## Product
A battery-powered quadcopter that sprays crops by itself, with a 16 litre load.

## Who needs it and why
- Growers and spraying contractors with small, steep or wet fields where tractors can't go.
- We make sprayer parts on our own lines. Parts that wear or break in a crash should be ours to make and sell, and easy to change at the farm.

## Targets
- Payload: 16 litres (16 kg).
- Output: up to 5 litres a minute. The drop size can be changed in flight separately from the dose.
- Hover with a full load: at least 7 minutes, with a fifth of the charge left.
- Full thrust: at least 1.7 times the loaded weight, for gusts and obstacles.
- Turnaround: fresh liquid and charge in 2 minutes, by one person without tools. No single lift over 20 kg.
- Follows surveyed routes to within centimetres, holds its height over the crop and sees obstacles ahead.

## Limits
- Over the turning rotors: 2.25 m square, to work from a farm trailer.
- Standing height: 600 mm.
- Loaded mass: 45 kg.
- Takes off from flat ground or a trailer bed. Survives landing full on one side at twice its weight.
- Works at 0 to 40 °C in spray and dust, and is hosed down daily. Electronics to IP67.
- Charges on the 12-cell, 44.4 V lithium chargers that customers own.

## Business
- 8,000 a year.
- Factory cost with one battery: 2,500 dollars or less.
- Shop and suppliers: toolroom, machining, sheet metal, welding, plastics and rubber moulding, casting, forging, extrusion, composites, coating and electronics assembly. Motors, cells and sensors can be bought.

## Design

## Lift and landing loads

1. **Weight.** I budget 22 kg with the battery and an empty tank, so 38 kg full. That is 38 × 9.81 = 373 N, or 93 N a rotor; I size hover at 97 N. A first estimate with all wiring is heavier, 24.8 kg empty and 40.8 kg full, and must be weighed.
2. **Landing on one side.** Twice the weight is 746 N on one skid. With the balance within 30 mm of the middle between the rotors, a front leg takes up to 460 N and a rear one 360 N.

## How large the rotors can be

3. **914 mm rotors, about 180 mm between tips.** Hover takes 4,900 W. An 800 Wh pack used to four fifths gives 0.8 × 800 / 4,900 h = 7.8 minutes. With 762 mm rotors the power rises by 914/762 to 5,880 W, and the time falls to 6.5 minutes. With the same gap, the largest rotor that fits 2.25 m is about 1,035 mm. It would save about 12% of the power but lengthen each costly carbon arm by some 80 mm, and let the rear ones bend 40% more.

## Where 16 litres can stand

4. **The tank hangs through the frame, between the rotors.** It reaches from near the ground to 506 mm. Stood on the upper plate, at 280 mm, the same tank would reach 740 mm.
5. **Tank and battery lift out separately.** Spares are filled and charged while the craft flies. The full tank is about 17 kg and the battery 6 kg; as one 23 kg unit they would break the 20 kg limit. Each has two quarter-turn latches. A self-closing valve and a floating battery socket connect as they go down.
6. **The arms meet ahead of the tank.** Arms crossing in the middle would run through it. Their axes meet 234 mm ahead of the middle, where power wires and hoses share one 96 mm well. The price is rear arms reaching 958 mm, against 634 mm in front, so a stay clamps each rear tube beside the tank.

## Frame and arms

7. **Two 3 mm plates, 50 mm apart, with arm clamps between them.** Folding hinges would add play and cost, and the trailer limit doesn't need them. Each tube is bonded into an aluminium sleeve. With its leads and hose unplugged, one key screw out and the clamp bolts slack, a front arm draws out; a rear arm also needs its stay opened.
8. **Phenolic laminate for plates, beams and skids; carbon fibre for the arm tubes.** Laminate doesn't rust or conduct, and costs much less than carbon fibre, but it is too weak for the arms. The arm tube is 40 × 2 mm. At 190 N peak thrust the worst place is the rear tube's 10 mm aerial-cable holes: 190 × 493 / 1,500 mm³ = 62 MPa. The holes' notch at least doubles this, and laminate breaks at about 100. At about 8 GPa its rear tip would also rise at least 97 × 656³ / (3 × 8,000 × 43,200) = 26 mm in hover. The carbon tubes have a 0.2 mm glass-fibre skin inside and out, within the same size, and sealed cut edges; without these the aluminium at both ends would corrode and chafed power wires could short through the tube. The carbon between the skins leaves 1,160 mm³ at the holes: 190 × 493 / 1,160 = 81 MPa, or about 320 with a notch that I take as fourfold, against some 500 for fibres laid mostly along the tube. At about 60 GPa the rear tip rises at least 97 × 656³ / (3 × 60,000 × 34,500) = 4.4 mm. Strength and stiffness of the arms are the first things to test. The four tubes weigh about 1.1 kg, 0.2 kg more than laminate ones, and cost more.

## Drives

9. **Rotors: direct drive.** The 85 rpm/V motor gives 0.112 N m an ampere. Hover needs 4.1 N m, and the motor is rated at 5.1 N m, with 8 N m for peaks. Two 6001 bearings, 35 mm apart, carry each shaft. A sleeve and circlip pass the lift to the lower one.
10. **Propellers: one-piece PA6-GF30.** Laid-up carbon blades would be stiffer, but the cost aim and the spares trade favour moulding. A blade of 0.1 kg centred near 0.2 m pulls 0.1 × 0.2 × 346² = 2.4 kN at 3,300 rpm. The 10 mm hub is cored by flutes, since nylon that thick would void. I estimate 21 ± 4 MPa at the worst place; fatigue is still to be tested.
11. **Drops: a spinning disc under each rotor.** A nozzle's drop size changes with its flow; a disc's speed sets it separately. At 1.25 litres a minute and 7,300 rpm, the 54 mm disc needs 0.021 kg/s × 0.027 m × 20.6 m/s = 0.012 N m, close to the motor's 0.013.
12. **Dose: four peristaltic pumps.** One pump for all would need valves to share the flow and stop drips. Here the rollers shut each tube, and inside the pump liquid touches only the tube. Two 17:68 gear pairs give 16:1, so 0.03 N m becomes 0.48 N m before losses; I count on 0.3 N m. At 3.4 ml a turn and 420 rpm, each gives 1.4 litres a minute.

## Power, cables and hoses

13. **Battery: 12 cells, 18 Ah.** Hover draws 4,900 / 44.4 = 110 A. A second pack would add 6 kg and pass 45 kg on the heavier estimate. The pack's switch is cooled by a die-cast lid.
14. **Runs.** A 25 mm² pair follows one side beam to the power board, and 6 mm² pairs go on through the arms. Signal leads and 8 mm spray hoses share the tubes. The arm feeds have no fuses, as a blown one would drop the craft.

## Landing gear

15. **Four ribbed PA6-GF30 legs on two skids.** The front hip sees about 460 × 137 / 1,520 mm³ = 41 MPa. The feet are 20 mm across and the skid tubes 10 mm, so on flat ground the feet carry the load.

## Making 8,000 a year

- Plates and webs: routed. Beams: sawn and drilled in jigs. Skids: sawn.
- Arm tubes: rolled from carbon and glass prepreg, cured, sawn and drilled in jigs, then sealed with epoxy at every cut.
- Legs, frame clamps, covers, pump housings and propellers: injection moulded, with draft and even walls. The four pods are identical, and tank and battery share one latch.
- Tank: blow moulded in HDPE.
- Motor housings, mounts, battery lid and flight-controller case: die-cast in A380, machined only at seats and threads.
- Shafts and arm sleeves: turned. Brackets: stamped and bent. Flat gaskets: die cut.
- Bought: stators and magnets, small motors, bearings, cells, plugs, radars, satellite receiver, aerials, camera, lights, hoses and fasteners.

## Assembly and service

1. Bolt the beams to the lower plate; add battery socket, tank cradle, battery guides and rear legs.
2. Fit sensors, signal hub, manifold and pumps.
3. Set the arm clamps and close the frame, bolts slack.
4. Build each arm complete, slide it in, key it and tighten.
5. Add front legs, skids, power board and flight controller; connect, then close hatch, belly and nose.
6. Load battery and tank; propellers go on last.

Four screws release a propeller. Taking off the belly cover gives access to the pumps, and the tank's strainer unscrews from below.

## Check against the brief

- 16 litre payload: met in lift, as the motors' rated 480 N exceeds 373 N.
- 5 litres a minute: the pumps give 5.7, but the discs aren't shown to keep up: their 0.012 N m leaves out seal and air drag, to be measured. Drop size set separately: met only in part, as at the discs' top speed they take only 2.4 litres a minute together; all 5 would need motors of over 0.025 N m.
- 7 minutes' hover: 7.8 at the 97 N a rotor I size for, but only about 7.5 at 40.8 kg, and 7.1 with 0.28 kW for radars, lights and spraying; to be tested, and if it falls short the pack must grow.
- 1.7 times the weight: the rotors give 760 / 373 = 2.0, or 1.9 at 40.8 kg, and at that thrust the carbon arms see about 320 MPa of the 500 they should bear; to be tested. The speed takes 3,300 / 85 = 39 V before losses, so the thrust left as the pack drains must be worked out.
- Turnaround in 2 minutes: to be tested, with the walk from the filling place: tank and battery take two trips over 15 m and back, 60 m or about a minute. Lifts under 20 kg: met, about 17 kg.
- Routes, height and obstacles: to be tested.
- 2.25 m square: met, 2.02 m. Height of 600 mm: met, 506 mm.
- 45 kg: 38 kg by budget and 40.8 kg by the heavier estimate; not shown until it is weighed.
- Flat ground or a trailer bed: met, on four feet 633 × 490 mm apart, with the strainer 36 mm clear.
- One-sided landing: to be tested.
- 0 to 40 °C, washing and IP67: to be tested; the boards are potted or in sealed cases, but the power board's sockets have only grease and its terminals stand bare; both need sealing.
- 44.4 V charging: cell count and voltage fit, but the pack has no balance socket, and no charging lead for its plug is in the model yet; both must be worked out.
- 8,000 a year: line hours, above all for 32,000 rolled arm tubes, are to be worked out.
- 2,500 dollars: not costed; the parts list must be priced before release. Laminate, moulded propellers and shared parts serve it; the carbon arm tubes don't.

Other trade-offs: the strainer hangs 36 mm above the ground, so stubble is out; and a quadcopter can't fly on after losing a rotor. Nobody may therefore be in the field while it flies. The flight controller must stop all rotors when one fails, and hold the craft to 5 m above the ground and 5 m/s. From there it falls for √(2 × 5 / 9.81) = 1.0 s and goes 5 m; half a second to notice the failure adds 2.5 m, and a downhill slope of 30° nearly 2 m, so 9 m in all. With room for wind and tumbling, the controller must keep it inside the field and 15 m from paths, houses and the filling place. A broken blade could fly farther: flung level in hover, it leaves at 0.2 × 246 = 49 m/s and goes up to 49 m in that second, before drag; how far is to be tested, and sets the distance if it is more. Some strips at the edge will stay unsprayed: beside a path or a house they are nearly 15 m wide, or more if a broken blade flies farther, so a field 30 m wide between two paths can't be sprayed at all. For the brief's small fields this stays open: growers must be asked what they can give up, or the craft needs more rotors against a fall and guards against a thrown blade.

The craft isn't released and doesn't fly until its arms have borne the peak thrust on a test bench, the throw of a broken blade has been measured and the distance set by it if it is more than 15 m, and its flight controller has been shown on the bench to keep these limits.

design.py (build123d, millimetres) builds the pieces and their assembly, and ends with product, the parts list, where each made piece names the folder of its shop programs. Its other words: bodies: what moves as one, the first standing still; joins: how the copies of a body hold; joints: a tree, each at 0 in the pose drawn; after: joints that move first; holds_by: the pair that keeps a setting, or hand, or load; stops: copies that meet at the end of a range; couples: gears, screws, belts and cables; followers: pushed along until they touch; order: each copy with the way it comes from, and how far; show: about six seconds of the product at work; comes_out: pulls right out; bends: pressed aside as the other moves; carries: the load of its use; yearly: how many are made in a year; spec: the ratings, loads, sizes and flows of such a product; turn: leaves its place by turning; drives: what moves each axis; tools: tool points with their payload; balances: it walks, flies, swims or balances; harnesses: wires and cables with their ends, holds and runs, cut to length. Part 1 of 5:

FILE: design.py
"""Spraying quadcopter with a 16 litre tank. The nose points to -x; the skids stand on z = 0."""

import functools
import math

from build123d import *


ADD, CUT, KEEP = Mode.ADD, Mode.SUBTRACT, Mode.INTERSECT
SIDES = (1, -1)  # right, left
DRAFT = 1
SHUT_OFF = 3  # the lean of faces on which the halves of a mould shut
WALL = 2  # of moulded covers
CLEAR = {2.5: 2.9, 3: 3.4, 4: 4.5, 5: 5.5, 6: 6.6}  # clearance holes, ISO 273 medium
PITCH = {2.5: 0.45, 3: 0.5, 4: 0.7, 5: 0.8, 6: 1}
PILOT = 2.4  # for 2.9 thread-forming screws
BOARD_T = 1.6

# Arms: they meet under the nose. Front right, front left, rear left, rear right.
HUB_X, ARM_Z = -234, 252
FRONT_ANGLE, FRONT_REACH, FRONT_TILT = 120, 634, 4
REAR_ANGLE, REAR_REACH = 35, 958
ARM_ANGLES = (FRONT_ANGLE, -FRONT_ANGLE, -REAR_ANGLE, REAR_ANGLE)
ARM_REACHES = (FRONT_REACH, FRONT_REACH, REAR_REACH, REAR_REACH)
ARM_TILTS = (FRONT_TILT, -FRONT_TILT, 0, 0)
BLADE_ANGLES = (28, -29, -29, -29)
TUBE_D, TUBE_WALL, TUBE_START, TUBE_END = 40, 2, 62, -28  # from the hub; from the motor's axis
SLEEVE_D, SLEEVE_BORE, SLEEVE_LIP, SLEEVE_START, SLEEVE_L = 44, 40.2, 37, 60, 96
SLEEVE_RIM_D, SLEEVE_RIM_L, SLEEVE_CHAMFER = 48, 6, 0.5
BLOCK_STATIONS, BLOCK_W, BLOCK_H, BLOCK_BOLT, BLOCK_COLUMN = (72, 138), 16, 25, 29, 13
CLAMP_GAP = 0.5  # each half of a clamp stops this short of the middle
BLOCK_SLEEVE = (8, 5.4, 2 * BLOCK_H - 0.2)  # outside, bore, length: the bolts squeeze a pair of blocks by 0.2 and then bear on metal
PIP_D, PIP_HOLE, PIP_Y = 3, 3.1, 17  # they locate the blocks in the plates
KEY_STATION, KEY_SEAT, KEY_RELIEF = 105, 4.2, 7.5  # a screw from the upper plate keys each sleeve; with it out and the bolts slack, the arm draws out
PEG_D, PEG_HOLE, PEG_X = 5, 5.2, -47  # keys against twisting
AERIAL_STATION, AERIAL_CLAMP_L, AERIAL_SEAT, AERIAL_BOLT, AERIAL_EAR, AERIAL_PEG, FEEDER_HOLE = 465, 41, 36, 28, 5, 16, 10


def turned(x, y, angle):
    c, s = math.cos(math.radians(angle)), math.sin(math.radians(angle))
    return x * c - y * s, x * s + y * c


def by_arm(angle, along, across):
    x, y = turned(along, across, angle)
    return HUB_X + x, y


def both(points):
    """The points and their mirror images in y, in order round the outline."""
    return [*points, *[(p[0], -p[1], *p[2:]) for p in reversed(points) if p[1]]]


def ring_of(radius, count, start=0):
    return [turned(radius, 0, start + 360 * k / count) for k in range(count)]


def slope(angle):
    return math.tan(math.radians(angle))


PLATE_T = 3
FLOOR_Z, UPPER_Z = ARM_Z - BLOCK_H, ARM_Z + BLOCK_H
LOWER_Z, DECK_Z = FLOOR_Z - PLATE_T, UPPER_Z + PLATE_T
BEAM, BEAM_WALL, BEAM_R, BEAM_Y, FRAME_Y = 20, 2, 3, 145, 156
BEAM_ENDS, MID_X, TAIL_X, TAIL_W = (-265, 283), 116, 265, 40
BEAM_Z = LOWER_Z - BEAM
STAY_STATION = (BEAM_Y + turned(0, BLOCK_BOLT, REAR_ANGLE)[1]) / math.sin(math.radians(REAR_ANGLE))
STAY_BOLTS = [by_arm(REAR_ANGLE, STAY_STATION, s * BLOCK_BOLT) for s in (-1, 1)]  # the first goes through the side beam
LEG_BLOCK_BOLT = by_arm(FRONT_ANGLE, BLOCK_STATIONS[0], -BLOCK_BOLT)
BLOCK_BOLTS = [p for a in (FRONT_ANGLE, REAR_ANGLE) for r in BLOCK_STATIONS for s in SIDES if (p := by_arm(a, r, s * BLOCK_BOLT)) != LEG_BLOCK_BOLT]
BLOCK_PIPS = [by_arm(a, r, s * PIP_Y) for a in ARM_ANGLES for r in BLOCK_STATIONS for s in SIDES]
STAY_PIPS = [by_arm(a, STAY_STATION, s * PIP_Y) for a in ARM_ANGLES[2:] for s in SIDES]
KEY_SCREWS = [by_arm(a, KEY_STATION, 0) for a in ARM_ANGLES]
FRONT_LEG_BOLT, REAR_LEG_BOLTS = (-249, 93), [(TAIL_X, 76), (TAIL_X, 100)]
HANDLE_BOLTS = [(-255, BEAM_Y), (-110, BEAM_Y)]
SEAT_BOLTS = [(62, BEAM_Y), (-8, 96)]
ARM_CORNERS = [(*by_arm(FRONT_ANGLE, 104, 38), 6), (*by_arm(FRONT_ANGLE, 149, 38), 4), (*by_arm(FRONT_ANGLE, 149, -54), 4)]
LOWER_OUTLINE = both([(-416, 62), *ARM_CORNERS, (-60, FRAME_Y), (-22, 204), (48, 204), (72, FRAME_Y), (285, FRAME_Y), (285, 44), (305, 30)])
UPPER_OUTLINE = both([(-385, 62), *ARM_CORNERS, (-244, FRAME_Y), (-232, 124), (-150, 124), (-122, FRAME_Y), (-99, FRAME_Y), (-99, 136), by_arm(REAR_ANGLE, 149, 27), by_arm(REAR_ANGLE, 149, -38)])
PLATE_CORNER, WELL_D, HATCH_HOLE = 8, 96, 80  # cable ways round the hub
KEY_HOLE = 6  # lets a hexagon key through the upper plate to the screws under it
FEED_CLIP_BOLT, CLIP_SPACER, WASHER_T = (-161, 87), 10, 1  # relieves the main feed's terminals
WEB_T, WEB_TAB, SIDE_WEB, REAR_WEB = 2, 30, (-201, 112, 106), (-100, 0, 88)  # x, y, length
GASKET_T, GASKET_GAP, GASKET_STOP = 1.5, 1.2, 5.8  # a stop round each screw leaves the gasket squeezed by a fifth
HATCH_D, HATCH_H, HATCH_Z = 104, 12, DECK_Z + GASKET_GAP
HATCH_SCREWS, GASKET_HOLE = ring_of(46, 4, 45), GASKET_STOP + 0.2
HANDLE_W, HANDLE_TOE, HANDLE_WALL = 18, 4, 3
HANDLE_OUTLINE = [(-264, 0, 1), (-228, 0, 1), (-216, 34, 6), (-186, 36, 10), (-140, 0, 1), (-101, 0, 1), (-101, 4, 1), (-118, 4, 1), (-124, 22, 10), (-174, 62, 14), (-232, 52, 12), (-247, 4, 1), (-264, 4, 1)]
HANDLE_POCKET = [(-244, 3, 2), (-230, 3, 2), (-218, 37, 8), (-185, 39, 12), (-139, 3, 2), (-121, 3, 2), (-127, 20, 7), (-175, 59, 11), (-230, 49, 9)]

# Landing gear
SKID_Y, SKID_D, SKID_WALL, FOOT_D, FOOT_WASHER = 245, 10, 1.5, 20, (9, 4.3, 0.8)
FRONT_FOOT_X, REAR_FOOT_X, FOOT_HEEL, FOOT_TOE, FOOT_SOCKET = -274, 359, 11, 96, 36
SHIN_LEAN, FIN_T, FIN_W, FIN_SCREW, ANKLE, LEG_WALL, LEG_PULL = 20, 8, 14, 22, 31, 3.5, 45
LEG_FLANGE_Y, ANKLE_W, HIP_DEPTH, LEG_RIB, LEG_FLANGE, LEG_BLEND = 62, 24, 30, 2.1, 4, 0.8
FRONT_LEG = dict(hip_x=-255, hip_y=108, hip_w=52, knee_x=-344, shin=136, knee_w=28, knee_depth=26, bays=(6, 5), first_rib=-1, knee_rib=-0.2, foot_x=FRONT_FOOT_X, bolts=(LEG_BLOCK_BOLT, FRONT_LEG_BOLT))
REAR_LEG = dict(hip_x=TAIL_X, hip_y=116, hip_w=64, knee_x=380, shin=70, knee_w=26, knee_depth=20, bays=(7, 2), first_rib=1, knee_rib=0.4, foot_x=REAR_FOOT_X, bolts=REAR_LEG_BOLTS)

# Pod: x runs out along the arm, z along the rotor's axis, from where the two cross.
POD_UPPER = [(0, 78, 50, 2.6), (19, 75, 49.5, 2.6), (26, 68, 49, 2.6), (30, 54, 48, 2.2)]  # z, half length, half width, fullness
POD_UPPER_ROOM = [(0, 76, 48, 2.6), (18, 73, 47.5, 2.6), (24.5, 66.5, 47, 2.6), (28, 54, 46.5, 2.2)]
POD_LOWER = [(0, 78, 50, 2.6), (-13, 75, 49.5, 2.6), (-22, 66, 47, 2.5), (-52, 29, 29, 2)]
POD_LOWER_ROOM = [(0, 76, 48, 2.6), (-12, 73, 47.5, 2.6), (-21, 64, 45, 2.5), (-50, 28, 28, 2)]
POD_TOP, POD_BOTTOM = POD_UPPER[-1][0], POD_LOWER[-1][0]
COLLAR_X, COLLAR_D, COLLAR_BORE = -82, 51, TUBE_D + 0.4
MOUNT_Z, MOUNT_T, SADDLE_X, SADDLE_WALL = 25, 4, -66, 3
MOUNT_OUTLINE = both([(-26.9, 30), (-16, 45), (26, 44), (49.5, 35), (58, 25)])
CLAMP_SCREWS, CLAMP_EAR, CLAMP_BOSS = both([(-58, 25.5), (-36, 25.5)]), 8, 10
POD_POSTS, POD_POST_Z, POD_TOP_SCREWS = both([(-12, 39), (20, 39)]), -2, both([(4, 41)])
HORN_X, HORN_T, HORN_Y, HORN_Z = 58, 6, 20, 4
ESC_OUTLINE = both([(-23, 34), (-6, 34, 1), (-6, 43), (14, 43), (14, 34, 1), (50, 34), (50, 12, 1), (55, 12, 2)])
ESC_SCREWS, ESC_Z, ESC_CANS, DISC_SOCKET = both([(-18, 29), (27, 29)]), 10, both([(15, 15.5), (15, 27)]), (-15, 16)
SINK, SINK_PAD, SINK_GAP = (33.5, 48.5, 32), 1.5, 1.1  # the face that cools the transistors; its pad, free and squeezed
PHASE_X, PHASE_Z, PHASE_SLOT, PHASE_PITCH = 27, 28, (11, 22), 7.5  # the plug that ends the motor's leads
BUMPER_ROWS = [(22, 52, -13, 21), (56, 48, -12.5, 20.5), (78, 38, -12, 19), (88, 27, -9, 16)]  # x, half width, bottom, top
BUMPER_SEAT, BUMPER_X = (76.5, 50, 2.6), HORN_X - 0.3
LENS_W, LENS_H, BUMPER_GROOVES = 22, 10, (-5, 12)

# Rotor motor
BEARING_6001, BEARING_688, BEARING_685 = (12, 17.1, 28, 8), (8, 10.6, 16, 5), (5, 6.9, 11, 5)  # bore, inner ring, outside, width
BASE_D, BASE_T, BASE_PILOT, NECK_D, NECK_BORE, NECK_TOP = 72, 6, 33, 35, 24, 70
BASE_SCREWS = ring_of(25, 4, 45)
BEARING_ZS = (27, 62)
STATOR_D, STATOR_Z, STATOR_H, STATOR_TEETH, WINDING_HEAD = 82, 40, 28, 24, 4
MAGNET_BORE, MAGNET_D, MAGNET_Z, MAGNET_H, MAGNET_POLES = 83, 92, STATOR_Z - 1, STATOR_H + 2, 28
BELL_D, BELL_Z, BELL_TOP, BELL_T, PROP_Z = 96, 32, 80, 3, 84
BELL_VENTS = [turned(33, 0, a + half) for a in (50, 77, 103, 130) for half in (0, 180)]
SHAFT_D, SHAFT_END, SPIGOT_D, SPIGOT_TOP, CLIP_Z, CLIP_GROOVE = 11.99, 20, 15.95, 97, 23, 11.5  # the journal is 12 g5, and slides into its bearings
SHAFT_SEAT, PRELOAD_SPRING = 12.5, (17, 12.8, 2)  # the spring, as fitted, takes up +-0.6 of the stack with 35 to 85 N
HUB_Z = NECK_TOP + PRELOAD_SPRING[2]
BELL_SEAT, BELL_BORE = MAGNET_D + 0.06, SHAFT_SEAT - 0.04
PROP_BORE, PROP_SCREWS, PROP_HUB, PROP_HUB_T, PROP_PLATE, PROP_PLATE_T = 16, both([(-34, 8), (34, 8)]), (90, 38), 10, (88, 30), 2
BLADE = [(44, 36, 0, 0, 0, 9.6, 9), (62, 42, -2, 0, 10, 8.4, 4), (84, 60, -7, 0, 21, 6.3, 1.5), (108, 72, -9, 0, 23, 5, 1), (150, 70, -8, 2, 20, 4.7, 1), (210, 62, -6, 4, 16, 4.5, 1),
         (280, 53, -4, 7, 13, 4, 1), (350, 43, -3, 10, 11, 3.5, 1), (410, 33, -3, 13, 9, 2.8, 1), (440, 26, -4, 14, 8, 2.3, 1), (457, 16, -7, 15, 8, 1.8, 1)]
BLADE_EDGE_DRAFT, BLADE_CAMBER, BLADE_SHARES = 10, 0.04, (0, 0.03, 0.12, 0.3, 0.52, 0.76, 1)
FLUTE_W, FLUTE_PITCH, FLUTE_DEPTH, FLUTE_END, FLUTE_TWIST, FLUTE_BLEND = 3.2, 7, 6, 96, 23, 1  # they core hub and roots out from below, and leave ribs along the span
FLUTE_SPANS = [(7.5, PROP_SCREWS[1][0] - 5), (PROP_SCREWS[1][0] + 5, FLUTE_END)]  # those in line with the screws stop short of their seats
FLUTES = [(11, FLUTE_END, 0), (-FLUTE_END, FLUTE_END, 2 * FLUTE_PITCH), *[(*span, s * FLUTE_PITCH) for span in FLUTE_SPANS for s in SIDES]]  # from, to, across

# Atomiser
ATOMISER_FLOOR, ATOMISER_SCREWS, FEED_X, FEED_WAIST, NIPPLE_TOP = -108, ring_of(20.5, 3, 60), 16, -78, -44
SPIN_D, SPIN_L, SPIN_SHAFT, SPIN_SCREWS = 24, 36, 3, both([(0, 8)])  # its motor
SPIN_Z, SPIN_SEAL_D, SPIN_SEAL_H = ATOMISER_FLOOR + 3, 6, 2
DISC_D, DISC_Z, DISC_VANES, DISC_HUB, DISC_RECESS = 54, -119, 18, 9.5, 4.5
SPRAY_HOSE_D, SPRAY_HOSE_BORE, HOSE_GRIP, BARB_D, BARB_L = 8, 6, 12, 6.75, 4

# Nose: corners of its right half
NOSE_BROW, NOSE_CHIN, NOSE_JAW, NOSE_CHEEK, NOSE_FLANK, NOSE_CREST = (-466, 83, 270), (-422, 78, 184), (-345, 108, 190), (-345, 114, 292), (-200, 117, 306), (-225, 58, 388)
SCOOP = [(-452, 85, 259), (-364, 92, 248), (-349, 115, 289), (-349, 110, 200)]
NOSE_RIM = [(-480, 190.2), (-421, 188), (-347, 196), (-345, DECK_Z), (-246, DECK_Z), (-188, 356), (-220, 396)]  # in side view
NOSE_WALL, NOSE_EAR, NOSE_SCREW_Y, NOSE_SCREW_Z = 2.2, (-258, 124), 54, 250

# Tank
TANK_WALL, TANK_BLEND, SHOULDER_BLEND, SHOULDER_Z, TANK_TOP, TOP_FALL = 2.4, 3, 1.5, 289, 455, 0.03
TANK_UPPER = [[(-180, 0, 285), (-178, 70, 285), (-172, 0, 440)], [(-178, 72, 285), (-84, 130, 285), (-84, 152, 440)], [(-84, 132, 285), (75, 146, 285), (75, 160, 410)],
              [(124, 85, 285), (75, 146, 285), (127, 152, 420)], [(124, 0, 285), (122, 100, 285), (128, 0, 420)], [(-84, 146, 412), (100, 160, 408), (100, 100, 452)],
              [(0, 0, TANK_TOP), (100, 0, TANK_TOP), (0, 100, TANK_TOP - 100 * TOP_FALL)], [(0, 0, SHOULDER_Z), (100, 0, SHOULDER_Z), (0, 100, SHOULDER_Z + 2)]]
WAIST = [(-18, 0), (-17, 58), (26, 120), (93, 120), (95, 0)]
TANK_LOWER = [*[[(*a, 310), (*b, 310), (a[0] + dx, a[1] + dy, 80)] for a, b, (dx, dy) in zip(WAIST, WAIST[1:], [(3, 0), (3, -2), (0, -3), (-5, 0)])],
              [(0, 0, 48), (40, 0, 48), (0, 100, 50)], [(30, 0, 48), (90, 0, 74), (30, 100, 50)], [(0, 0, 340), (40, 0, 340), (0, 100, 340)]]
TANK_GRIP, TANK_GRIP_D = [(-158, 430), (-128, 493), (-8, 485), (12, 435)], 28
FILLER_X, FILLER_D, FILLER_TOP, CAP_D, CAP_H = 73, 56, 483, 66, 26
THREAD_D, FILLER_LEAD, THREAD_STARTS, THREAD_Z, THREAD_H, CAP_SPIGOT = 60, 18, (30, 150, 270), 467, 12, 46  # buttress thread of the neck
OUTLET_Z, OUTLET_HOLE, VALVE_D, VALVE_END, BARB_R = SHOULDER_Z - 4, 16, 14, 250, 5.2
SUMP_X, SUMP_Z, SUMP_HOLE, STRAINER_THREAD, STRAINER_MOUTH, STRAINER_TOP = 20, 46, 28, 24, -6, 44  # the last two from the sump's face
GAUGE, GAUGE_HOLE, PROBE_D, PROBE_L = (45, 60), 20, 8, 385  # over the sump
TANK_PADS = both([(-130, 35)])  # they carry the tank's overhang clear of the bolts' heads
CRADLE_OUTLINE, CRADLE_PLAY, CRADLE_SKIRT_Z = both([(-17, 0), (-16, 57), (27, 119), (91, 119), (93, 0)]), 0.6, 185  # the waist's section at the plate
TANK_LATCH, TANK_LATCH_Z = (52, 129), 245
FLANK_FLUTE = (56, 100, 176)  # x, bottom, top

# Pumps: z runs forward from the bracket, y up from the head's axis
PUMP_X, PUMP_Z, PUMP_YS = -42, 135, (32, -32, -96, 96)
PUMP_HANDS = (1, -1, 1, -1)  # which way along y the inlet lies, and so which way the pump turns
MODULE, PINION_TEETH, WHEEL_TEETH, BACKLASH, CLUSTER_WEB_Z, CLUSTER_GATE = 0.6, 17, 68, 0.08, 12.5, (0, -8)
GEAR_CENTRES, GEAR_RATIO = MODULE * (PINION_TEETH + WHEEL_TEETH) / 2, WHEEL_TEETH / PINION_TEETH
PUMP_OUTLINE = [(-29.5, -29.5, 6), (29.5, -29.5, 6), (29.5, 40, 10), (15, 68, 8), (-15, 68, 8), (-29.5, 40, 10)]
GEAR_ROOM, PUMP_DECK, HEAD_TOP, RACE_R, HOSE_Z, HOSE_R, PUMP_BLEND, BOSS_BLEND = 17, 20, 42, 26.5, 31.5, 22, 1.4, 1
PUMP_TUBE_D, PUMP_TUBE_BORE, INLET_LEG, OUTLET_LEG, ELBOW_Y = 9, 6, 66, 50, 58
ROLLER_D, ROLLER_L, ROLLER_PINS, CARRIER_Z, CARRIER_T = 14, 13.6, ring_of(17, 3, 90), 21.7, 2.8
GEAR_PIN_Z, ROLLER_PIN_L, SEAT_FIT, SEAT_STOCK = 0.3, 18, 0.04, 0.8  # bearing seats are moulded small and bored to a press fit
PUMP_FEET, PUMP_LID_SCREWS, PUMP_MOTOR_SCREWS = [(-24, -24), (24, -24), (0, 63)], [(-24, -24), (24, -24), (0, 30.5)], [(-8, 2 * GEAR_CENTRES), (8, 2 * GEAR_CENTRES)]
PUMP_MOTOR_D, PUMP_MOTOR_L = 32, 38
PUMP_SHAFT = [(8.01, 0.5, 41), (6.6, 41, HEAD_TOP), (4.99, HEAD_TOP, 47)]  # diameter, from, to; the journals are 8 m5 and 5 g6
PUMP_FLAT, PUMP_FLATS, PINION_Z, PINION_W, PINION_BORE = 3.4, [(0.5, 8.5), (CARRIER_Z, 41)], 8.4, 6, 2.28
MANIFOLD_X, MANIFOLD_Z, MANIFOLD_L, MANIFOLD_SCREW_Y = PUMP_X - HOSE_Z, 211, 96, 30
FLOAT_HOLE, FLOAT_LIP, FLOAT_WASHER = 12, 2, (15, 3.2, 1)  # the manifold floats in two grommets
SHEET_T, BEND_R, BRACKET_CORNER = 2, 2, 3
PUMP_BRACKET_Y, PUMP_BRACKET_Z, PUMP_FLANGE_X = 127, 104, PUMP_X - 20
PUMP_BRACKET_SCREWS = both([(PUMP_X - 12, 24), (PUMP_X - 12, 66)])
BELLY_Z, BELLY_DEEP_Z, BELLY_EARS = 176, 99, both([(-26, 116), (-192, 96)])
BELLY_OUTLINE, BELLY_BOX = both([(-290, 44), (-222, 57), (-126, 133), (-32, 133)]), both([(-118, 133), (-32, 133)])
BELLY_NOTCH_X, BELLY_RING, BELLY_BOSS = -150, (-71, 163, 42, 66), (158, 20)  # reliefs: x, z, width, height on the sides; bottom and width in front
BELLY_NOTCH_Z = 190
BELLY_NOTCH = [(BELLY_NOTCH_X - 16, LOWER_Z + 8), (BELLY_NOTCH_X - 13, BELLY_NOTCH_Z, 8), (BELLY_NOTCH_X + 13, BELLY_NOTCH_Z, 8), (BELLY_NOTCH_X + 16, LOWER_Z + 8)]
DRAIN_D, BOX_DRAINS, TRAY_DRAINS = 8, both([(-108, 123), (-42, 123), (-42, 0)]), both([(-282, 36), (-205, 58)])

# Battery: x from its middle
BATTERY_X, BATTERY_L, BATTERY_W, BATTERY_Z, BATTERY_RIM, LID_STEP, LID_TOP = 180, 92, 190, 52, 298, 316, 336
LID_Z = BATTERY_RIM + GASKET_GAP
PLUG_X, PLUG_BODY, SOCKET_SCREW_Y, SOCKET_BUFFER, FEED_HOLE = TAIL_X - BATTERY_X, (22, 44), 24, (15, 15, 4, 6, 8), 24
BATTERY_SCREWS, BATTERY_REST = both([(-26, 100), (26, 100), (PLUG_X, 43)]), 286
BATTERY_OUTLINE = both([(-BATTERY_L / 2, BATTERY_W / 2), (BATTERY_L / 2, BATTERY_W / 2), (BATTERY_L / 2, 38, 4), (106, 38)])
BATTERY_FLANGE = both([BATTERY_OUTLINE[0], (-32, BATTERY_W / 2, 1), (-32, 105, 4), (32, 105, 4), (32, BATTERY_W / 2, 1), BATTERY_OUTLINE[1], (BATTERY_L / 2, 48, 4), (BATTERY_OUTLINE[3][0], 48)])
CELLS, CELL_PAD = (70, 176, 204), (190, 160, 10)  # the pouches lie face to face along x, and swell 8 % into two foam pads
FUSE, FUSE_PITCH, FUSE_POST, FUSE_BLADE, LUG_T = (24, 50), 50.8, 12, 1.6, 1.6  # a MEGA fuse on two posts of the cell stack
BMS_OUTLINE, BMS_SCREWS, BMS_Z = both([(-40, 50), (40, 50), (40, 33, 2), (100, 33)]), both([(-34, 45), (24, 45)]), 304
PLUG_SCREWS, PLUG_SCREW_Z = both([(PLUG_X, 28)]), BMS_Z - 2.6  # through the plug's flange and the board into the lid
SWITCHES, SWITCH_H, SWITCH_PAD, SWITCH_GAP = (1, 29, -40, 4), 2.3, 4, 3.2  # the field of transistors; their pad to the lid, free and squeezed
GRIP_SCREW_Y, LID_SHOULDER_Y = 80, 56  # the grip bridges the lid's two shoulders, which leaves 112 x 36 for a hand
GRIP_OUTLINE = [(-86, 0, 1), (-62, 0, 1), (-57, 16, 6), (57, 16, 6), (62, 0, 1), (86, 0, 1), (86, 4, 1), (75, 4, 1), (67, 28, 10), (-67, 28, 10), (-75, 4, 1), (-86, 4, 1)]
GRIP_POCKET = [(-72, 3, 2), (-64, 3, 2), (-59, 19, 8), (59, 19, 8), (64, 3, 2), (72, 3, 2), (65, 25, 7), (-65, 25, 7)]
GUIDE_TOP, GUIDE_PLAY, GUIDE_BOLTS, LEDGE_Z = 342, 0.3, [(-30, 114), (30, 114)], LID_Z + 3
LATCH_Y, LATCH_Z, LATCH_T, PIVOT_D, LATCH_WASHER = 114, LEDGE_Z + 0.4, 4, 6.4, (9, 3.2, 0.8)
LATCH_W, LATCH_WING, STOP_PIN, DETENT, LATCH_SPRING = 15, 15, 3, 0.5, (9.5, 6.6, 1)
PIVOT_H = LATCH_T + LATCH_SPRING[2]

# Boards and sensors
POWER_OUTLINE, POWER_SCREWS, POWER_SPACER = (-188, -104, 58), both([(-160, 52), (-112, 30)]), 12
FEED_TERMINALS, TERMINAL_W, TERMINAL_H = [(-131, 44), (-149.5, 44)], 12, 8  # plus, minus
CENTRAL_OUTLINE, CENTRAL_SCREWS, CENTRAL_Z = (-385, -332, 51), both([(-378, 46), (-339, 46)]), FLOOR_Z + 25
HUB_BOX, HUB_BOX_EARS, HUB_SEAM_Z, HUB_SEAL_T, HUB_SEAL_GAP = (-395, -326, 61), both([(-378, 65), (-339, 65)]), CENTRAL_Z + 4.5, 3.6, 3  # each seal, free and squeezed
HUB_FLOOR_Z, HUB_ROOF_Z = CENTRAL_Z - 5, HUB_SEAM_Z + 11
SIGNAL_YS, SIGNAL_MOUTH, HUB_SIDE_X = (28, -28, -16, 16), -319, -360  # the sockets of the arms' signal leads; those at the sides
DAMPER = (10, 8, 3, 6, 4)  # diameter, height, thread, stud, tapped depth
CONTROL_BASE_Z, CONTROL_BASE_T = DECK_Z + DAMPER[1], 1.5  # case, board and steel base weigh 160 g, and swing on the dampers at 18 Hz, under half the rotors' 39
CASE_Z, CASE_OUTLINE = CONTROL_BASE_Z + CONTROL_BASE_T + GASKET_GAP, (-381, -294, 31)
CASE_FLANGE = both([(-381, 31), (-357, 31, 2), (-356, 42), (-310, 42), (-309, 31, 2), (-294, 31)])
CONTROL_OUTLINE, CONTROL_SCREWS, CONTROL_Z = (-366, -298, 27), both([(-361, 22), (-303, 22)]), CASE_Z + 2
CONTROL_EARS, CONTROL_H, CASE_VENT, CASE_LEAD_Z = both([(-350, 36), (-316, 36)]), 14, (-371, 18), CONTROL_Z + 3.4
RTK_X, RTK_SCREWS = -370, both([(-360, 35)])
BRACKET_X, BRACKET_Y, BRACKET_BACK, BRACKET_TOP = -422, 63, -388, 264
EYE_X, EYE_Y, EYE_SCREW, LEAD_HOLE = -404, 32, 11, 10
EYE_SCREWS = both([(EYE_X, EYE_Y - EYE_SCREW), (EYE_X, EYE_Y + EYE_SCREW)])
RADAR_SCREW_Y, RADAR_LEAD_Y = 28, 16
BACKUP, BACKUP_SCREW = (-345, 58), 17
BACKUP_SCREWS = [(BACKUP[0] + s * BACKUP_SCREW, BACKUP[1]) for s in SIDES]
SIDE_RADAR, SIDE_RADAR_SCREW, TAIL_LIGHT_X, TAIL_LIGHT_SCREW = (24, 190), 12, 296, 18

# Sockets of the boards: JST family, nets from pin 1 on, place, and the bearing of the edge that they lie at
PUMP_SOCKETS = [(-111, 16), (-111, -16), (-111, -46), (-111, 46)]
SENSOR_LEAD, HUB_LINK, CONTROL_LINK = "GND CAN2_H CAN2_L", "+12V +12V GND GND CAN2_H CAN2_L", "V_CONTROL GND CAN1_H CAN1_L CAN2_H CAN2_L LIGHT PPS"
POWER_SOCKETS = {
    "J10": ("XH", HUB_LINK, (-148, 0)), "J11": ("GH", "CAN2_H CAN2_L", (-125, 33)), "J12": ("GH", "V_SENSORS " + SENSOR_LEAD, (-119, 53)),
    "J13": ("GH", "V_SENSORS " + SENSOR_LEAD, (-148, -52)), "J14": ("GH", "V_SENSORS " + SENSOR_LEAD, (-136, -52)), "J15": ("GH", "V_SENSORS GND LIQUID", (-123, -52)),
}
CENTRAL_SOCKETS = {
    "J5": ("XH", HUB_LINK, 0, 0),
    "J6": ("GH", CONTROL_LINK, -RADAR_LEAD_Y, 180), "J7": ("PH", "V_RADAR " + SENSOR_LEAD, RADAR_LEAD_Y, 180), "J8": ("GH", "V_TERRAIN " + SENSOR_LEAD, 0, 180),
    "J9": ("GH", "V_CAMERA GND VIDEO_P VIDEO_N", EYE_Y, 180), "J10": ("GH", "V_LIGHT LIGHT_RETURN", -EYE_Y, 180),
    "J11": ("GH", f"V_RTK {SENSOR_LEAD} VIDEO_P VIDEO_N PPS", HUB_SIDE_X, -90), "J12": ("GH", "+12V GND V_BACKUP", HUB_SIDE_X, 90),
}
BALANCE_LEAD = " ".join([*[f"CELL{k}" for k in range(13)], "NTC", "GND"])
SIGNAL_LEAD, DISC_LEAD, PUMP_LEAD = "GND CAN1_H CAN1_L", "V_DISC GND DISC_PWM DISC_FG", "V_PUMP{0} GND PUMP{0}_PWM PUMP{0}_FG PUMP{0}_DIR"
# Plated holes for heavy wires and pins: places, hole, pad
ESC_FEED_PADS, PHASE_PADS = (both([(-6, 5.5)]), 4, 8), ([(PHASE_X, k * PHASE_PITCH) for k in (-1, 0, 1)], 3.2, 6)
SIGNAL_PADS = ([(-20, y) for y in (14, 16.5, 19)], 0.8, 1.6)
MAIN_FEED_PADS, CELL_PADS, PLUG_PADS = ([(x, -y) for x, y in FEED_TERMINALS], 7.5, TERMINAL_W), (both([(-30, 7.5)]), 7.5, 13), (both([(PLUG_X, 12)]), 7.5, 13)
ARM_PLUG_X, ARM_PLUG_YS = -163, (34.5, -34.5, -11.5, 11.5)
ARM_PLUG_PADS = ([(ARM_PLUG_X, s * 5.45 - y) for y in ARM_PLUG_YS for s in SIDES], 3.8, 7.2)  # XT90PW


# ---------------------------------------------------------------- sketches and features used throughout
def corners(points, radius=0, inset=0):
    """For each corner of a polygon moved in by inset: where its round starts, passes and ends."""
    way = math.copysign(1, sum(a[0] * b[1] - b[0] * a[1] for a, b in zip(points, [*points[1:], points[0]])))
    found = []
    for k, point in enumerate(points):
        before, here, after = (Vector(*points[(k + i) % len(points)][:2]) for i in (-1, 0, 1))
        u, v = (here - before).normalized(), (after - here).normalized()
        turn = math.atan2(u.cross(v).Z, u.dot(v)) * way
        inward = Vector(-(u + v).Y, (u + v).X).normalized() * way
        here += inward * (inset / math.cos(turn / 2))
        r = point[2] if len(point) > 2 else radius
        r = max(r - inset * math.copysign(1, turn), 0.3) if r else 0
        reach = r * abs(math.tan(turn / 2))
        found.append((here - u * reach, here + inward * math.copysign(r / math.cos(turn / 2) - r, turn), here + v * reach))
    return found


def outline(points, radius=0, inset=0, z=0):
    """A polygon with rounded corners; a third number is that corner's own radius."""
    rounds, edges = corners(points, radius, inset), []
    for (start, middle, end), following in zip(rounds, [*rounds[1:], rounds[0]]):
        if (end - start).length > 1e-6:
            edges.append(Edge.make_three_point_arc(start, middle, end))
        if (following[0] - end).length > 1e-6:
            edges.append(Edge.make_line(end, following[0]))
    return Pos(0, 0, z) * Face(Wire(edges))


def oblong(x0, x1, y0, y1=None):
    y0, y1 = (-y0, y0) if y1 is None else (y0, y1)
    return [(x0, y0), (x1, y0), (x1, y1), (x0, y1)]


def centred(length, width, x=0, y=0):
    return oblong(x - length / 2, x + length / 2, y - width / 2, y + width / 2)


def oval(z, a, b, fullness):
    """Four conic quarters; fullness 2 is an ellipse, and more is squarer."""
    shoulder = 2 ** (1 - 1 / fullness) - 1
    ends = [Vector(s * a, t * b, 0) * 2 ** (-1 / fullness) for s, t in ((1, -1), (1, 1), (-1, 1), (-1, -1), (1, -1))]
    tips = [Vector(a, 0, 0), Vector(0, b, 0), Vector(-a, 0, 0), Vector(0, -b, 0)]
    weight = (1 - shoulder) / (2 * shoulder)
    return Pos(0, 0, z) * Face(Wire([Edge.make_bezier(start, tip * (1 + shoulder), end, weights=[1, weight, 1]) for start, tip, end in zip(ends, tips, ends[1:])]))


def pad(points, z0, z1, radius=0, draft=0, inset=0, mode=ADD, on=Plane.XY):
    """Extrudes an outline from z0 to z1; it narrows on the way by the draft."""
    first = on * outline(points, radius, inset, z0)
    if draft:
        return loft([first, on * outline(points, radius, inset + abs(z1 - z0) * slope(draft), z1)], ruled=True, mode=mode)
    return extrude(first, abs(z1 - z0), dir=on.z_dir * math.copysign(1, z1 - z0), mode=mode)


def creases(shape):
    """The edges at which two faces meet at an angle."""
    normals = {}
    for face in shape.faces():
        for edge in face.edges():
            normals.setdefault(edge, []).append(face.normal_at(edge @ 0.5))
    return ShapeList(edge for edge, pair in normals.items() if pair[0].get_angle(pair[-1]) > 10)


def cove(x, z, out, draft, radius, half):
    """Rounds the corner under a shelf at z, which stands off a drafted wall at x toward +x (out 1) or -x."""
    pad([(x + out * 2 * radius, z), (x, z, radius), (x - out * 2 * radius * slope(draft), z - 2 * radius), (x - out, z + 1)], -half, half, on=Plane.XZ)


def hollow(points, z0, z1, blend, radius=0, draft=0, inset=0):
    """Cuts a pocket from z0 to its floor at z1, which is rounded into the walls by blend."""
    room = pad(points, z0, z1, radius, draft, inset, Mode.PRIVATE).solid()
    add(room.fillet(blend, room.edges().group_by(Axis.Z)[-1 if z1 > z0 else 0]), mode=CUT)


def bosses(points, d, z0, z1, draft=0, mode=ADD, on=Plane.XY):
    """Round bosses of diameter d at z0, narrowing toward z1 by the draft."""
    high, made = abs(z1 - z0), []
    for x, y in points:
        foot = Plane(on.from_local_coords((x, y, z0)), x_dir=on.x_dir, z_dir=on.z_dir * math.copysign(1, z1 - z0))
        made.append(Solid.make_cone(d / 2, d / 2 - high * slope(draft), high, foot) if draft else Solid.make_cylinder(d / 2, high, foot))
    add(made, mode=mode)


def holes(points, d, z0, z1, draft=0, on=Plane.XY):
    """Holes of diameter d at z0, widening toward z1 by the draft."""
    bosses(points, d, z0, z1, -draft, CUT, on)


def spun(profile, radius=0, mode=ADD, on=Plane.XY):
    """Revolves a profile of (radius, z)."""
    return revolve(on * (Plane.XZ * outline(profile, radius)), Axis(on.origin, on.z_dir), mode=mode)


def faceted(facets, inside, radius=0, inset=0, mirrored=True):
    """The body within flat facets of three points each, with its edges rounded."""
    body = Solid.make_box(1200, 1200, 1200, Plane(Vector(inside) - Vector(600, 600, 600)))
    for facet in facets:
        a, b, c = map(Vector, facet)
        normal = (b - a).cross(c - a).normalized()
        normal *= math.copysign(1, normal.dot(a - Vector(inside)))
        a -= normal * (radius or inset)
        for s in SIDES if mirrored and abs(normal.Y) > 1e-6 else (1,):
            body = body.split(Plane((a.X, s * a.Y, a.Z), z_dir=(normal.X, s * normal.Y, normal.Z)), Keep.BOTTOM)
    return body.offset_3d([], radius - inset, kind=Kind.ARC) if radius else body


def piped(points, d, bend, mode=ADD):
    """Sweeps a circle along straights joined by bends."""
    with BuildLine() as way:
        FilletPolyline(*points, radius=bend)
    mouth = Plane(points[0], z_dir=Vector(points[1]) - Vector(points[0]))
    return sweep(Face(Wire.make_circle(d / 2, mouth)), way.wire(), mode=mode)


def gear(teeth, z):
    """Involute teeth, 20 degrees, one of them on +y."""
    pitch_r = MODULE * teeth / 2
    base_r, root_r, tip_r = pitch_r * math.cos(math.radians(20)), pitch_r - 1.25 * MODULE, pitch_r + MODULE
    involute = lambda r: math.tan(math.acos(min(base_r / r, 1))) - math.acos(min(base_r / r, 1))
    half = lambda r: math.degrees((math.pi * MODULE / 2 - BACKLASH) / (2 * pitch_r) + involute(pitch_r) - involute(r))
    at = lambda r, k, s: Vector(*turned(r, 0, 90 + 360 * k / teeth + s * half(r)), z)
    start_r, edges = max(base_r, root_r), []
    for k in range(teeth):
        for s in SIDES:
            edges.append(Edge.make_three_point_arc(at(start_r, k, s), at((start_r + tip_r) / 2, k, s), at(tip_r, k, s)))
            if start_r > root_r:
                edges.append(Edge.make_line(at(root_r, k, s), at(start_r, k, s)))
        edges += [Edge.make_line(at(tip_r, k, -1), at(tip_r, k, 1)), Edge.make_line(at(root_r, k, 1), at(root_r, k + 1, -1))]
    return Face(Wire(edges))


MIDDLE = [(0, 0)]
ALONG_X, ALONG_Y = Plane.YZ, Plane.ZX  # their sketches are in (y, z) and (z, x)


# ---------------------------------------------------------------- frame
WEB_SLOTS = [*[centred(WEB_TAB + 2.6, WEB_T + 0.2, SIDE_WEB[0], s * SIDE_WEB[1]) for s in SIDES], centred(WEB_T + 0.2, WEB_TAB + 2.6, *REAR_WEB[:2])]
SEAT_OUTLINE = both([(WAIST[0][0], WAIST[1][1]), WAIST[2], (WAIST[4][0], WAIST[3][1])])
PRESS_NUTS = {3: (4.2, 0.9, 6.3, 1.5), 4: (5.4, 0.9, 7.9, 2)}  # self-clinching, for sheet metal: shank, its length, body, its height
BROACHING_NUTS = {3: (4.25, 1.5, 5.56, 1.5), 4: (6.45, 1.5, 8.74, 2)}  # KF2, for laminate; the knurl is drawn plain
PRESS_NUT_HOLE, KEY_NUT_HOLE = PRESS_NUTS[3][0], 6.4
# Windows: outline, corner radius, inset. Holes: by diameter.
LOWER_WINDOWS = [(SEAT_OUTLINE, 18, -3), (centred(BATTERY_L, BATTERY_W, BATTERY_X), 8, -1.5)]
LOWER_HOLES = {
    CLEAR[5]: both([*BLOCK_BOLTS, LEG_BLOCK_BOLT, FRONT_LEG_BOLT, *REAR_LEG_BOLTS, *HANDLE_BOLTS, *STAY_BOLTS, *SEAT_BOLTS, (MID_X, BEAM_Y), (TAIL_X, BEAM_Y), *[(BATTERY_X + x, y) for x, y in GUIDE_BOLTS]]) + [FEED_CLIP_BOLT],
    CLEAR[4]: [*both([(TAIL_X, SOCKET_SCREW_Y)]), *PUMP_BRACKET_SCREWS],
    PRESS_NUT_HOLE: BELLY_EARS,
    PIP_HOLE: [*BLOCK_PIPS, *STAY_PIPS],
    CLEAR[3]: [*POWER_SCREWS, *CENTRAL_SCREWS, *RTK_SCREWS, *EYE_SCREWS,
               *both([(TAIL_LIGHT_X, TAIL_LIGHT_SCREW), *[(SIDE_RADAR[0] + s * SIDE_RADAR_SCREW, SIDE_RADAR[1]) for s in SIDES]])],
    LEAD_HOLE: both([(EYE_X, EYE_Y), (EYE_X, 0)]),
    FLOAT_HOLE: both([(MANIFOLD_X, MANIFOLD_SCREW_Y)]),
    FEED_HOLE: [(TAIL_X, 0), (MANIFOLD_X, 0)],
    WELL_D: [(HUB_X, 0)],
}
DECK_NUTS = [*[(HUB_X + x, y) for x, y in HATCH_SCREWS], *CONTROL_EARS, *both([NOSE_EAR])]
UPPER_HOLES = {CLEAR[5]: both([*BLOCK_BOLTS, LEG_BLOCK_BOLT, *HANDLE_BOLTS]), CLEAR[3]: BACKUP_SCREWS, PRESS_NUT_HOLE: DECK_NUTS, HATCH_HOLE: [(HUB_X, 0)],
               PIP_HOLE: BLOCK_PIPS, KEY_NUT_HOLE: KEY_SCREWS, KEY_HOLE: [*both([FRONT_LEG_BOLT]), FEED_CLIP_BOLT]}
SIDE_BEAM_HOLES = [*[x for x, _ in HANDLE_BOLTS], STAY_BOLTS[0][0], SEAT_BOLTS[0][0], MID_X, TAIL_X]
TAIL_BEAM_HOLES = {CLEAR[5]: [s * y for y in (BEAM_Y, *[y for _, y in REAR_LEG_BOLTS]) for s in SIDES], CLEAR[4]: [s * SOCKET_SCREW_Y for s in SIDES], FEED_HOLE: [0]}


def frame_plate(edge, drilled, windows=()):
    with BuildPart() as plate:
        pad(edge, 0, PLATE_T, PLATE_CORNER)
        for points, radius, inset in windows:
            pad(points, 0, PLATE_T, radius, inset=inset, mode=CUT)
        for slot in WEB_SLOTS:
            pad(slot, 0, PLATE_T, WEB_T / 2 + 0.1, mode=CUT)
        for d, points in drilled.items():
            holes(points, d, 0, PLATE_T)
    return plate.part


def make_lower_plate():
    return frame_plate(LOWER_OUTLINE, LOWER_HOLES, LOWER_WINDOWS)


def make_upper_plate():
    return frame_plate(UPPER_OUTLINE, UPPER_HOLES)


def web_outline(length):
    """A wall between the plates, with a tab into each and a relief for the cutter beside the tabs."""
    tab, top = WEB_TAB / 2, BLOCK_H - 0.1
    quarter = [(length / 2, top, 1), (tab + 7, top, 0.5), (tab + 7, top - 4, 3.2), (tab, top - 4, 3.2), (tab, top + PLATE_T - 0.2, 1)]
    return both([*quarter, *[(-x, y, r) for x, y, r in reversed(quarter)]])


def make_side_web(length=SIDE_WEB[2]):
    with BuildPart() as web:
        pad(web_outline(length), 0, WEB_T)
    return web.part


def make_rear_web():
    return make_side_web(REAR_WEB[2])


BEAM_SLEEVE, SLEEVE_HOLE = (10, 6, BEAM - BEAM_WALL), 10.1  # outside, bore, length


def beam(width, start, end, drilled):
    """Each bolt has a sleeve, which goes in through the wall at +z, the one that lies on the plate."""
    with BuildPart() as tube:
        with BuildSketch(ALONG_X.offset(start)):
            RectangleRounded(width, BEAM, BEAM_R)
            RectangleRounded(width - 2 * BEAM_WALL, BEAM - 2 * BEAM_WALL, BEAM_R - BEAM_WALL, mode=CUT)
        extrude(amount=end - start)
        for d, stations in drilled.items():
            holes([(x, 0) for x in stations], d, -BEAM, BEAM)
            holes([(x, 0) for x in stations], SLEEVE_HOLE, 0, BEAM)
    return tube.part


SIDE_BEAM = (BEAM, *BEAM_ENDS, {CLEAR[5]: SIDE_BEAM_HOLES})
MID_BEAM = (BEAM, -FRAME_Y, FRAME_Y, {CLEAR[5]: [-BEAM_Y, BEAM_Y]})
TAIL_BEAM = (TAIL_W, -FRAME_Y, FRAME_Y, TAIL_BEAM_HOLES)


def make_side_beam():
    return beam(*SIDE_BEAM)


def make_mid_beam():
    return beam(*MID_BEAM)


def make_tail_beam():
    return beam(*TAIL_BEAM)


def make_beam_sleeve():
    return ring(*BEAM_SLEEVE)

def make_arm_block(bore=SLEEVE_D):
    """Half a clamp: an arch between two bolt columns. The sleeves in the columns dowel the halves together."""
    with BuildPart() as block:
        bosses(MIDDLE, bore + 5.4, -BLOCK_W, BLOCK_W, on=ALONG_X)
        pad(centred(BLOCK_W, 4 * BLOCK_BOLT), CLAMP_GAP, BLOCK_H, draft=DRAFT, mode=KEEP)
        pad(centred(4.4, 2 * BLOCK_BOLT), CLAMP_GAP, BLOCK_H, draft=DRAFT)
        bosses(both([(0, BLOCK_BOLT)]), BLOCK_COLUMN, CLAMP_GAP, BLOCK_H, 0.6)
        bosses(both([(0, PIP_Y)]), PIP_D, BLOCK_H, BLOCK_H + 2, 8)
        holes(MIDDLE, bore, -BLOCK_W, BLOCK_W, on=ALONG_X)
        holes(both([(0, BLOCK_BOLT)]), BLOCK_SLEEVE[0] + 0.05, BLOCK_H, CLAMP_GAP, 0.5)
    return block.part


def make_stay_block():
    return make_arm_block(TUBE_D)


def make_block_sleeve():
    return ring(*BLOCK_SLEEVE)


def bow_handle(edge, pocket, screws, d):
    """A bow on two toes, hollow from one side. It is drawn lying down: y is its height."""
    with BuildPart() as bow:
        for s in SIDES:
            pad(edge, 0, s * HANDLE_W / 2, draft=0.6)
        hollow(pocket, -HANDLE_W / 2, HANDLE_W / 2 - HANDLE_WALL, HANDLE_WALL / 2, draft=DRAFT)
        for x in screws:
            holes([(0, x)], d, -1, HANDLE_TOE + 1, on=ALONG_Y)
    return bow.part


LEFT_HANDLE = (HANDLE_OUTLINE, HANDLE_POCKET, [x for x, _ in HANDLE_BOLTS], CLEAR[5])
RIGHT_HANDLE = (*[[(-x, *rest) for x, *rest in points] for points in LEFT_HANDLE[:2]], [-x for x, _ in HANDLE_BOLTS], CLEAR[5])
BATTERY_GRIP = (GRIP_OUTLINE, GRIP_POCKET, (-GRIP_SCREW_Y, GRIP_SCREW_Y), CLEAR[4])


def make_right_handle():
    return bow_handle(*RIGHT_HANDLE)


def make_left_handle():
    return bow_handle(*LEFT_HANDLE)


HANDLE_SPACER = (10, 6, 2 * BLOCK_H)  # outside, bore, length


def make_handle_spacer():
    return ring(*HANDLE_SPACER)


def make_hatch():
    rim, crown = HATCH_D / 2, HATCH_HOLE / 2
    with BuildPart() as hatch:
        spun([(crown - 1, 0), (rim, 0), (rim - 0.05, 2.5), (crown + 1, 2.5, 1), (crown - 1, HATCH_H, 4), (0, HATCH_H), (0, HATCH_H - WALL), (crown - 3, HATCH_H - WALL, 2)])
        bosses(HATCH_SCREWS, GASKET_STOP, 0, DECK_Z - HATCH_Z, DRAFT)
        holes(HATCH_SCREWS, CLEAR[3] - 0.1, DECK_Z - HATCH_Z, 2.5, DRAFT)
    return hatch.part


def make_hatch_gasket():
    with BuildPart() as gasket:
        with BuildSketch():
            Circle(HATCH_D / 2)
            Circle(HATCH_HOLE / 2, mode=CUT)
            with Locations(*HATCH_SCREWS):
                Circle(GASKET_HOLE / 2, mode=CUT)
        extrude(amount=GASKET_T)
    return gasket.part


def nose_body(inset):
    other = lambda p: (p[0], -p[1], p[2])
    apex, valley, upper, lower = SCOOP
    facets = [(NOSE_BROW, other(NOSE_BROW), NOSE_CHIN), (NOSE_BROW, other(NOSE_BROW), NOSE_CREST), (NOSE_BROW, NOSE_CHEEK, NOSE_CREST), (NOSE_CHEEK, NOSE_FLANK, NOSE_CREST),
              (NOSE_BROW, NOSE_CHEEK, NOSE_JAW), (NOSE_BROW, NOSE_CHIN, NOSE_JAW), (NOSE_CHEEK, NOSE_FLANK, (*NOSE_CHEEK[:2], 0))]
    scoop = faceted([(apex, valley, upper), (apex, valley, lower), (valley, upper, lower)], (valley[0], 200, valley[2]), NOSE_WALL / 2, -inset, mirrored=False)
    return faceted(facets, (-300, 0, 280), 5, inset).cut(scoop).cut(scoop.mirror(Plane.XZ))


def nose_wells(d, seat):
    """Cuts two cones that rise toward the front, the way the nose's mould opens. Their ends, at x = seat, are square to the screws."""
    for s in SIDES:
        axis = Plane((BRACKET_X - WALL, s * NOSE_SCREW_Y, NOSE_SCREW_Z), z_dir=(-1, 0, slope(SHUT_OFF))).offset(-2 * WALL)
        add(Solid.make_cone(d / 2, d / 2 + 50 * slope(2), 50, axis).split(ALONG_X.offset(seat), Keep.BOTTOM), mode=CUT)


def make_nose(drilled=True):
    skin, (ear_x, ear_y) = nose_body(0), NOSE_EAR
    ear = [(ear_x - 7, DECK_Z), (ear_x + 20, DECK_Z), *[(ear_x + x, DECK_Z + 3 + x * slope(0.5)) for x in (20, -7)]]
    with BuildPart() as room:
        add(nose_body(NOSE_WALL))
        fillet(creases(room.part).filter_by_position(Axis.X, NOSE_BROW[0], NOSE_CHEEK[0]).filter_by_position(Axis.Z, NOSE_JAW[2], NOSE_CHEEK[2]), NOSE_WALL / 2)  # round the scoops
        nose_wells(11, BRACKET_X)
    with BuildPart() as nose:
        add(skin)
        add(room.part, mode=CUT)
        for s in SIDES:
            pad(ear, s * (ear_y - 9.5), s * (ear_y + 6), on=Plane.XZ)
        pad([*NOSE_RIM, (NOSE_RIM[0][0], NOSE_RIM[-1][1])], -200, 200, mode=KEEP, on=Plane.XZ)
        nose_wells(7, BRACKET_X - WALL)
        holes([(s * NOSE_SCREW_Y, NOSE_SCREW_Z) for s in SIDES], CLEAR[3], BRACKET_X, BRACKET_X - WALL, SHUT_OFF + DRAFT, ALONG_X)
        if drilled:
            holes(both([NOSE_EAR]), CLEAR[3], DECK_Z, DECK_Z + 3)
    return nose.part


def make_belly_cover():
    """A shallow tray under the power hub and the hoses, and a deep box round the pumps; both drain at their corners."""
    step, (front, side) = (LOWER_Z - BELLY_Z) * slope(0.6), BELLY_BOX[0]
    (ring_x, ring_z, ring_w, ring_h), (boss_z, boss_w) = BELLY_RING, BELLY_BOSS
    front_wall = Plane((front + LOWER_Z * slope(0.6), 0, 0), x_dir=(0, 0, 1), z_dir=(-1, 0, -slope(0.6)))
    with BuildPart() as cover:
        pad(BELLY_OUTLINE, LOWER_Z, BELLY_Z, 6, 0.6)
        pad(BELLY_BOX, BELLY_Z, BELLY_DEEP_Z, 6, 0.6, step)
        fillet(cover.edges().group_by(Axis.Z)[0], 4)
        cove(front + step, BELLY_Z, -1, 0.6, WALL / 2, side - 7)
        for x, y in BELLY_EARS:
            ear = oblong(x - 8, x + 5, y - 6, y + 6) if x > PUMP_X else oblong(x - 6, x + 6, y - math.copysign(20, y), y + math.copysign(6, y))
            pad(ear, LOWER_Z, LOWER_Z - 2.5, 2, DRAFT)
        for s in SIDES:
            with BuildSketch(Plane.XZ.offset(s * (side - WALL))):
                with Locations((ring_x, ring_z)):
                    SlotOverall(ring_h, ring_w, rotation=90)
                    SlotOverall(ring_h - 4, ring_w - 4, rotation=90, mode=CUT)
            extrude(amount=s * 2.6)
        pad(both([(boss_z, boss_w / 2, boss_w / 2 - 0.5), (BELLY_Z + 1, boss_w / 2 + 0.5)]), -1, 1.2, on=front_wall)
        hollow(BELLY_OUTLINE, LOWER_Z, BELLY_Z + WALL, WALL / 2, 6, 0.6, WALL)
        hollow(BELLY_BOX, LOWER_Z, BELLY_DEEP_Z + WALL, WALL, 6, 0.6, WALL)
        pad(BELLY_NOTCH, -FRAME_Y, FRAME_Y, mode=CUT, on=Plane.XZ)  # the side cables come in here
        holes(BELLY_EARS, CLEAR[3], LOWER_Z - 2.5, LOWER_Z, DRAFT)
        for drains, z in ((BOX_DRAINS, BELLY_DEEP_Z), (TRAY_DRAINS, BELLY_Z)):
            holes(drains, DRAIN_D, z, z + WALL, 3)
    return cover.part


def angle_bracket(corner, leg_x, leg_z, half, foot, face):
    """Sheet bent square. corner: its outer corner in (x, z); foot and face: the holes of the level and of the upright leg."""
    (x, z), dx, dz = corner, math.copysign(SHEET_T, leg_x - corner[0]), math.copysign(SHEET_T, leg_z - corner[1])
    with BuildPart() as bracket:
        pad([(leg_x, z), (x, z, BEND_R + SHEET_T), (x, leg_z), (x + dx, leg_z), (x + dx, z + dz, BEND_R), (leg_x, z + dz)], -half, half, on=Plane.XZ)
        fillet(bracket.edges().filter_by(lambda edge: abs(edge.length - SHEET_T) < 1e-6), BRACKET_CORNER)
        for d, points in foot.items():
            holes(points, d, z, z + dz)
        for d, points in face.items():
            holes(points, d, x, x + dx, on=ALONG_X)
    return bracket.part


SENSOR_BRACKET_FOOT = {CLEAR[3]: EYE_SCREWS, LEAD_HOLE: LOWER_HOLES[LEAD_HOLE]}
SENSOR_BRACKET_FACE = {CLEAR[3]: [(s * RADAR_SCREW_Y, NOSE_SCREW_Z) for s in SIDES], PRESS_NUT_HOLE: [(s * NOSE_SCREW_Y, NOSE_SCREW_Z) for s in SIDES], LEAD_HOLE: [(RADAR_LEAD_Y, NOSE_SCREW_Z)]}
SENSOR_BRACKET = ((BRACKET_X, LOWER_Z - SHEET_T), BRACKET_BACK, BRACKET_TOP, BRACKET_Y, SENSOR_BRACKET_FOOT, SENSOR_BRACKET_FACE)


def make_sensor_bracket():
    return angle_bracket(*SENSOR_BRACKET)


CASE_NOTCH = [(-9, CASE_Z), (-8.5, CASE_Z + 10), (8.5, CASE_Z + 10), (9, CASE_Z)]


def make_controller_case(cast=False):
    """A finned lid that carries the flight controller's board. cast: before its holes are tapped."""
    edge, top = oblong(*CASE_OUTLINE), CASE_Z + CONTROL_H
    with BuildPart() as case:
        pad(edge, CASE_Z, top, 5, 2)
        for s in SIDES:
            pad(oblong(CASE_FLANGE[2][0], CASE_FLANGE[3][0], s * 24, s * CASE_FLANGE[2][1]), CASE_Z, CASE_Z + 2.5, 5, 2)
        for k in range(-3, 4):
            pad(oblong(CONTROL_OUTLINE[0] + 4, CONTROL_OUTLINE[1], 8 * k - 1.1, 8 * k + 1.1), top, top + 6, draft=3)
        pad(edge, CASE_Z, top - WALL, 5, 2, 2.5, CUT)
        bosses(CONTROL_SCREWS, 7, top - 1, CONTROL_Z + BOARD_T, 2)
        bosses(CONTROL_EARS, GASKET_STOP, CASE_Z, CASE_Z - GASKET_GAP, 2)
        holes(CONTROL_EARS, CLEAR[3] - 0.1, CASE_Z - GASKET_GAP, CASE_Z + 2.5, 2)
        holes([CASE_VENT], 6.1, top - WALL, top, 2)  # the barometer breathes here
        if not cast:
            for d, depth in ((3, 5.5), (2.5, 7)):
                holes(CONTROL_SCREWS, d, CONTROL_Z + BOARD_T, CONTROL_Z + BOARD_T + depth)
        pad(CASE_NOTCH, CASE_OUTLINE[0] - 1, CASE_OUTLINE[0] + 4, mode=CUT, on=ALONG_X)
    return case.part


def make_case_grommet():
    """It fills the case's notch and closes round the lead."""
    front = CASE_OUTLINE[0]
    with BuildPart() as grommet:
        pad(CASE_NOTCH, front, front + 3, on=ALONG_X)
        pad(oblong(-11, 11, CASE_Z, CASE_Z + 11.5), front + 3, front + 4.2, on=ALONG_X)
        holes([(0, CASE_LEAD_Z)], 4.2, front, front + 4.2, on=ALONG_X)
    return grommet.part


def blanked(edge, radius, thickness, drilled, windows=()):
    """A flat piece, cut from sheet. Windows: outline and corner radius."""
    with BuildPart() as sheet:
        pad(edge, 0, thickness, radius)
        for points, corner in windows:
            pad(points, 0, thickness, corner, mode=CUT)
        for d, points in drilled.items():
            holes(points, d, 0, thickness)
    return sheet.part


CASE_BASE = (CASE_FLANGE, 5, CONTROL_BASE_T, {CLEAR[3]: CONTROL_EARS})
CASE_GASKET = (CASE_FLANGE, 5, GASKET_T, {GASKET_HOLE: CONTROL_EARS}, [(oblong(CASE_OUTLINE[0] + 4, CASE_OUTLINE[1] - 4, CASE_OUTLINE[2] - 4), 2)])


def make_case_base():
    return blanked(*CASE_BASE)


def make_case_gasket():
    return blanked(*CASE_GASKET)


def hub_shell(rim, floor):
    """Half the box round the central hub, with its four ears."""
    out = math.copysign(1, floor - rim)
    pad(oblong(*HUB_BOX), rim, floor, 6, DRAFT)
    for x, y in HUB_BOX_EARS:
        pad(centred(10, 16, x, y - math.copysign(3, y)), rim, rim + out * 2.5, 4, DRAFT)
    hollow(oblong(*HUB_BOX), rim, floor - out * WALL, WALL / 2, 6, DRAFT, WALL)


def make_hub_tray():
    """It stands on four legs over the RTK receiver. The lid comes down on the bosses of its ears."""
    rim, stop = HUB_SEAM_Z - HUB_SEAL_GAP, HUB_SEAM_Z + HUB_SEAL_GAP
    with BuildPart() as tray:
        hub_shell(rim, HUB_FLOOR_Z)
        for end in (FLOOR_Z, CENTRAL_Z):
            bosses(CENTRAL_SCREWS, 6.8, HUB_FLOOR_Z + 1, end, 0.6)
        for end, depth in ((FLOOR_Z, 15), (CENTRAL_Z, -8.6)):
            holes(CENTRAL_SCREWS, PILOT - 0.2, end + depth, end, 0.5)
        bosses(HUB_BOX_EARS, GASKET_STOP, rim, stop, DRAFT)
        holes(HUB_BOX_EARS, PILOT - 0.1, rim - 2.5, stop, 0.5)
    return tray.part
